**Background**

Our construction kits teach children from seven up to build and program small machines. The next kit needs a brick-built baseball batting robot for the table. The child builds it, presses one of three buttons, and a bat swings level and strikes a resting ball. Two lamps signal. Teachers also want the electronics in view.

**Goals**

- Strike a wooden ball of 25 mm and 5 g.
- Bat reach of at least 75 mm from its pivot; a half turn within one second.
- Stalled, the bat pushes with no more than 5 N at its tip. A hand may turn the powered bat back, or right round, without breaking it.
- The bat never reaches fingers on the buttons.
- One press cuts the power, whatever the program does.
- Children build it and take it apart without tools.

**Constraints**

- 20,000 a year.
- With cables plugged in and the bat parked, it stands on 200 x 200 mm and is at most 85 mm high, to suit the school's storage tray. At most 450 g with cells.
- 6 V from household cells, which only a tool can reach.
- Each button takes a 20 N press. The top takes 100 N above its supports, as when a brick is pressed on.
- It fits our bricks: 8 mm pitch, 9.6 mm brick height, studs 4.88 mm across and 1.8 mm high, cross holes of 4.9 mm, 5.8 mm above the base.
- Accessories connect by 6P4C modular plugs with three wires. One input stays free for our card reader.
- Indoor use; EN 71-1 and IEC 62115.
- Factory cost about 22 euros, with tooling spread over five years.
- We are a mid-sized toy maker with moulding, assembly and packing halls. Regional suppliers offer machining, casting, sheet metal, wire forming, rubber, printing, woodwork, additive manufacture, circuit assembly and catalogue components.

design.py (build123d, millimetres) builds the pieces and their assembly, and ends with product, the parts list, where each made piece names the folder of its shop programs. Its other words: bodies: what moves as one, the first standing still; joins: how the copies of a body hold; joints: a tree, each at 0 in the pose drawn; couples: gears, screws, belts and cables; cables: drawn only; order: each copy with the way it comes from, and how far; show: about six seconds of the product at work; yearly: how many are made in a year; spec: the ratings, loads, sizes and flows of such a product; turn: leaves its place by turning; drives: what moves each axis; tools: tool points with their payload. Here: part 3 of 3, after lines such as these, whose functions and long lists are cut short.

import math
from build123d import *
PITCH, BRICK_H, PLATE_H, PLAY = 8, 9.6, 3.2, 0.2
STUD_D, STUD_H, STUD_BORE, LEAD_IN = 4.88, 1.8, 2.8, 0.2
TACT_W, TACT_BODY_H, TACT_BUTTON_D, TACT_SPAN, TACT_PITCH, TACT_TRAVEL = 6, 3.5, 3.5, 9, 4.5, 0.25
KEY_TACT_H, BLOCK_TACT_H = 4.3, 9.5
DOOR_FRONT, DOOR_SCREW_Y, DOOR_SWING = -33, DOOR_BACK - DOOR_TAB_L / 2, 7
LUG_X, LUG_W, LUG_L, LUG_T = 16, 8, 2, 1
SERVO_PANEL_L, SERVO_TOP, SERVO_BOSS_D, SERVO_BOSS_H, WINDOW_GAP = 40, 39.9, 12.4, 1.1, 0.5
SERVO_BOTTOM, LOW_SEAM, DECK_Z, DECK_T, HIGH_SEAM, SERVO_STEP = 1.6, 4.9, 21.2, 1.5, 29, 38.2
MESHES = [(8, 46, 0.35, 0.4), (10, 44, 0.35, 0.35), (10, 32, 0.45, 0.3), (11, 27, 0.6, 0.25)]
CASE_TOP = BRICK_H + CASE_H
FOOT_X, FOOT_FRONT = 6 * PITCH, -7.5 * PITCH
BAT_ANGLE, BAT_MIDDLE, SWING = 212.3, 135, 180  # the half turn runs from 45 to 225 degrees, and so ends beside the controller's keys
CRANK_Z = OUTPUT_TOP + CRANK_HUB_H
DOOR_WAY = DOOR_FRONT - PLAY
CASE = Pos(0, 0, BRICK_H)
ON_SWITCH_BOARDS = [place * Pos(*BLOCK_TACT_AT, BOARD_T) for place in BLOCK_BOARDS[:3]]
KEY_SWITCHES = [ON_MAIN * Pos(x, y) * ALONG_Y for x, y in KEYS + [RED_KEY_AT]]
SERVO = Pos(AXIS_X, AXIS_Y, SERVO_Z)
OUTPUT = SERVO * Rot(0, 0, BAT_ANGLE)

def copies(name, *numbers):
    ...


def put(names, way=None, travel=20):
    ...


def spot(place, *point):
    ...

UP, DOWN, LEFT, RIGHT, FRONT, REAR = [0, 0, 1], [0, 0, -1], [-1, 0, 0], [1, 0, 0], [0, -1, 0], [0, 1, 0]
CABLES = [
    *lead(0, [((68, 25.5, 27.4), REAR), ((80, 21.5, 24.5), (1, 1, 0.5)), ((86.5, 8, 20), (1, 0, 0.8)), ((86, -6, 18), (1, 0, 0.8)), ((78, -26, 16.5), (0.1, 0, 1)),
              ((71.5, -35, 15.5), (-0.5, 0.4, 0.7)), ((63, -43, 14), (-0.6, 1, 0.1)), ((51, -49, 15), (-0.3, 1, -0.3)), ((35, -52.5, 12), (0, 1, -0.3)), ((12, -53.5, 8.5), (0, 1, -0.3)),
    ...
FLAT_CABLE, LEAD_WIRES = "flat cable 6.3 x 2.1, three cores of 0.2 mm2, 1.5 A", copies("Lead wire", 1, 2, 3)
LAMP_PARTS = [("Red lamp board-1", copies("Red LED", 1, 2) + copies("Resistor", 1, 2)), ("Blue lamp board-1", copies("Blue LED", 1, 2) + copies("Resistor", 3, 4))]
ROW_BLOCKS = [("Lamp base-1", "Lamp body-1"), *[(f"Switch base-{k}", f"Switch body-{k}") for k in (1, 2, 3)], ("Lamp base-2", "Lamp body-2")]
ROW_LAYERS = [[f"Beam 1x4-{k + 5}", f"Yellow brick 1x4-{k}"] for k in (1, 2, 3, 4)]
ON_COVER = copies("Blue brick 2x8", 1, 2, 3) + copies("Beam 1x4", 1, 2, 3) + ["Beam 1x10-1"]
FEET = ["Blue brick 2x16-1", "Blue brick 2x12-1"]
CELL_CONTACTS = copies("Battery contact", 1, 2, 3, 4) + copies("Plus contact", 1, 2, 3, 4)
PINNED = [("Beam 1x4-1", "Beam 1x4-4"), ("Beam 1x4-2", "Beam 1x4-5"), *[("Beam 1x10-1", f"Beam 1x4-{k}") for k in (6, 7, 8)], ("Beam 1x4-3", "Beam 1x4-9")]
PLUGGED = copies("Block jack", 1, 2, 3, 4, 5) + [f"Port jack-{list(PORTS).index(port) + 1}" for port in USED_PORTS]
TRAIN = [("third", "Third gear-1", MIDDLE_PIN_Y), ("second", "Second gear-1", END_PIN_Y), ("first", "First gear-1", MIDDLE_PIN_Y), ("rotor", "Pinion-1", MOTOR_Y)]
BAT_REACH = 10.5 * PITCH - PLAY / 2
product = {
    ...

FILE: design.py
    "joins": [
        *[[name, "Controller shell-1", "press"] for name in FEET],
        ["Insert-1", "Controller shell-1", "press"],  # knurled, and pushed in hot
        *[[name, "Controller cover-1", "press"] for name in ON_COVER],
        ["Label-1", "Controller cover-1", "glue"],  # self-adhesive
        *[[f"Pin-{k + 1}", name, "snap"] for k, pair in enumerate(PINNED) for name in pair],  # ramped, so that a pull of about 12 N frees them
        *[[f"Plunger-{k}", f"Block switch button-{k}", "rests"] for k in (1, 2, 3)], ["Red key-1", "Key switch button-5", "rests"],
        *[[name, "Main board-1", "solder"] for name in copies("Port jack", *range(1, 9)) + CELL_CONTACTS + copies("Key switch body", *range(1, 6)) + ["Sounder-1"]],
        *[[f"Plug-{k + 1}", name, "snap"] for k, name in enumerate(PLUGGED)],
        *[[base, body, "weld"] for base, body in ROW_BLOCKS],  # ultrasonic
        *[[name, side, "press"] for k, layer in enumerate(ROW_LAYERS) for name in layer for side in (ROW_BLOCKS[k][1], ROW_BLOCKS[k + 1][0])],
        *[[f"{name}-{k}", f"Switch board-{k}", "solder"] for k in (1, 2, 3) for name in ("Block jack", "Block switch body")],
        *[[name, lamp, "solder"] for k, (lamp, parts) in enumerate(LAMP_PARTS) for name in parts + [f"Block jack-{k + 4}"]],
        ["Beam 1x4-4", "Yellow brick 2x4-1", "press"], ["Yellow brick 2x4-1", "Servo shell left-1", "press"], ["Beam 1x4-5", "Servo shell right-1", "press"],
        *[[name, "Servo middle-1", "press"] for name in ("Middle pin-1", "End pin-1")],  # light fits that locate; the top case holds
        *[[name, "Servo board-1", "solder"] for name in ("Motor can-1", "Potentiometer body-1", *LEAD_WIRES)],
        ["Strain relief-1", "Servo lead-1", "overmould"], ["Pinion-1", "Motor shaft-1", "press"],
        ["Potentiometer shaft-1", "Output gear-1", "press"], ["Output shaft-1", "Output gear-1", "press"],  # flats carry the torque
        ["Crank-1", "Output shaft-1", "press"], ["Beam 1x10-2", "Crank-1", "press"],
    ],
    "joints": [
        {"name": "swing", "type": "hinge", "on": "frame", "moves": "bat", "at": spot(SERVO, 0, 0, SERVO_TOP), "axis": UP, "range": [BAT_MIDDLE - BAT_ANGLE + s * SWING / 2 for s in (-1, 1)]},
        *[{"name": name, "type": "hinge", "on": "frame", "moves": name, "at": spot(SERVO, 0, y, HIGH_SEAM), "axis": UP} for name, _, y in TRAIN],
        *[{"name": f"button {k + 1}", "type": "slide", "on": "frame", "moves": f"button {k + 1}", "at": spot(place, 0, 0, BLOCK_TACT_H), "axis": DOWN, "range": [0, TACT_TRAVEL]} for k, place in enumerate(ON_SWITCH_BOARDS)],
        *[{"name": f"key {k + 1}", "type": "slide", "on": "frame", "moves": f"key {k + 1}", "at": spot(place, 0, 0, KEY_TACT_H), "axis": DOWN, "range": [0, TACT_TRAVEL]} for k, place in enumerate(KEY_SWITCHES)],
    ],
    "couples": [{"follows": name, "drive": drive, "ratio": -wheel / pinion, "between": [gear, driver]}
                for (name, gear, _), (drive, driver, _), (pinion, wheel, *_) in zip(TRAIN, [("swing", "Output gear-1", 0)] + TRAIN, MESHES[::-1])],
    # Cells, fuses, lead and bridge (2.2 ohm) leave the stalled motor 4.75 V: 1.7 mN m x 199 x 0.66 = 0.22 N m; running, it has 5.3 V or more: 10,000 rpm / 199 = 300 degrees a second.
    "drives": [{"joint": "swing", "by": ["Motor can-1", "Motor shaft-1"], "rated": 0.07, "peak": 0.22, "speed": 300}],
    "tools": [{"on": "Beam 1x10-2", "at": spot(OUTPUT, BAT_REACH, 0, CRANK_Z + PLATE_H + BRICK_H / 2), "payload_kg": 0.005}],  # a ball that is struck, not carried
    # Cells, 4 x AA, 6 V, 1.1 A: through a MOSFET against reversed cells and a resettable fuse to the main board's power switch.
    # The red key is that switch: it toggles a flip-flop, which opens or shuts the MOSFET that feeds all else, whatever the program does.
    # Logic, 5 V, 80 mA: from the regulator behind that MOSFET to the controller, black keys and sounder, and through a diode to the four input jacks at the right.
    # A loose card reader takes the free input jack
    # Outputs, 6 V, 1 A: from that MOSFET to the four output jacks at the left.
    # Switches 1 to 3: supply, signal and ground from three input jacks. Lamps: 20 mA each, from the signal transistors of two output jacks.
    # Servo: supply, pulse and ground from an output jack to its board, whose bridge (4 A transistors, chopped at 0.6 A) feeds the motor's own tabs and brakes by shorting them.
    # Its controller lets go after one second at stall, and a 0.25 A resettable fuse in the motor's line backs that up. The potentiometer lies on the same board.
    # It drives the bat only within the half turn, whatever the pulse asks, and keeps the motor off wherever a hand turns the bat beyond it.
    "cables": CABLES,
    "order": [
        {"group": "main board", "steps": [
            put("Main board-1"), *[put([f"Key switch body-{k}", f"Key switch button-{k}"], UP) for k in range(1, 6)], put("Sounder-1", UP), put(copies("Port jack", *range(1, 9)), DOWN)]},
        # the contacts are soldered once the shell holds them and the board lies on its pegs
        {"group": "chassis", "steps": [put("Controller shell-1"), put("Insert-1", DOWN), put(CELL_CONTACTS, UP, 25), put("@main board", UP, 30)]},
        # the cover lies upturned, so that its openings locate the keys, and all else but the label goes in from one side
        {"group": "controller", "steps": [
            put("Controller cover-1"), put("Keypad-1", DOWN), put("Red key-1", DOWN), put("@chassis", DOWN), put(copies("Case screw", 1, 2, 3, 4), DOWN, 35),
            *[put(name, DOWN, 25) for name in copies("Cell", 1, 2, 3, 4)],
            {"put": ["Battery door-1"], "turn": {"at": spot(CASE, 0, DOOR_WAY + LUG_L, LUG_T), "axis": LEFT, "angle": DOOR_SWING}, "path": [[0, LUG_L + 1, -0.4], [0, 0, -10]]},
            put("Door screw-1", DOWN), put("Label-1", UP)]},
        {"group": "servo lead", "steps": [put(["Servo lead-1", *LEAD_WIRES]), put("Strain relief-1", REAR)]},
        {"group": "servo board", "steps": [put("Servo board-1"), put(["Potentiometer body-1", "Potentiometer shaft-1"], UP), put("@servo lead", DOWN)]},
        {"group": "servo", "steps": [
            put("Servo middle-1"),
            {"group": "motor", "steps": [put(["Motor can-1", "Motor shaft-1"]), put("Pinion-1", UP)]}, put("@motor", DOWN, 25), put(copies("Motor screw", 1, 2), UP),
            put("@servo board", DOWN), put("Servo bottom-1", DOWN),
            {"put": ["First gear-1"], "path": [[0, 1.1, 0], [0, 0, 22]]}, put(["Middle pin-1", "End pin-1"], UP, 25),
            put("Second gear-1", UP, 22), put("Output gear-1", UP, 38), put("Third gear-1", UP, 22), put("Servo top-1", UP, 22), put(copies("Servo screw", 1, 2, 3, 4), DOWN, 35)]},
        # the bat is pressed on while the servo stands on the table
        {"group": "servo stack", "steps": [
            put("Servo shell left-1"), put("@servo", RIGHT), put("Servo shell right-1", RIGHT), put(copies("Shell screw", 1, 2), RIGHT),
            put("Yellow brick 2x4-1", LEFT), put("Beam 1x4-4", LEFT), put("Beam 1x4-5", RIGHT), put("Output shaft-1", UP), put("Crank-1", UP), put("Beam 1x10-2", UP)]},
        *[step for k in (1, 2, 3) for step in (
            {"group": f"switch board {k}", "steps": [put(f"Switch board-{k}"), put([f"Block switch body-{k}", f"Block switch button-{k}"], UP), put(f"Block jack-{k}", DOWN)]},
            {"group": f"switch {k}", "steps": [put(f"Switch body-{k}"), {"put": [f"Plunger-{k}"], "path": [[0, 0, -8], [-15, 0, 0]]}, put(f"@switch board {k}", LEFT), put(f"Switch base-{k}", LEFT)]})],
        *[step for k, (lamp, parts) in enumerate(LAMP_PARTS, 1) for step in (
            {"group": f"lamp board {k}", "steps": [put(lamp), *[put(name, UP) for name in parts], put(f"Block jack-{k + 3}", DOWN)]},
            {"group": f"lamp {k}", "steps": [put(f"Lamp body-{k}"), put(f"@lamp board {k}", LEFT), put(f"Lamp base-{k}", LEFT)]})],
        {"group": "front row", "steps": [put("@lamp 1"), *[put(name, RIGHT) for layer, block in zip(ROW_LAYERS, ("@switch 1", "@switch 2", "@switch 3", "@lamp 2")) for name in layer + [block]]]},
        put("@controller"), *[put(name, DOWN) for name in FEET], *[put(name, UP) for name in ON_COVER],
        put(copies("Pin", 1, 2), REAR), put(copies("Pin", 3, 4, 5, 6), FRONT), put("@servo stack", REAR), put("@front row", FRONT, 30),
        put(copies("Plug", 1, 2, 3, 4, 5), DOWN, 13), put(copies("Plug", 6, 7, 8), RIGHT), put(copies("Plug", 9, 10, 11), LEFT),
    ],
    "show": [
        {"move": {"button 1": TACT_TRAVEL}, "seconds": 0.3}, {"move": {"button 1": 0, "swing": -165}, "seconds": 1.6},
        {"move": {"button 2": TACT_TRAVEL}, "seconds": 0.5}, {"move": {"button 2": 0, "swing": 10}, "seconds": 0.95},
        {"light": True, "seconds": 1},
        {"move": {"button 3": TACT_TRAVEL}, "seconds": 0.4}, {"move": {"button 3": 0, "swing": 0}, "seconds": 1.3},
    ],
    "spec": {"grams": 400, "volts": 6, "loads": [
        *[{"joint": f"button {k}", "newtons": 20} for k in (1, 2, 3)],  # a child's firm press
        {"joint": "swing", "newton_metres": 0.22},  # the bat held against the stalled servo
        {"joint": "swing", "newton_metres": 0.54},  # the powered bat turned back by hand
        {"on": "Controller cover-1", "newtons": 100, "way": DOWN, "at": [FOOT_X, 0, CASE_TOP + STUD_H]},  # a brick being pressed on
    ]},
}
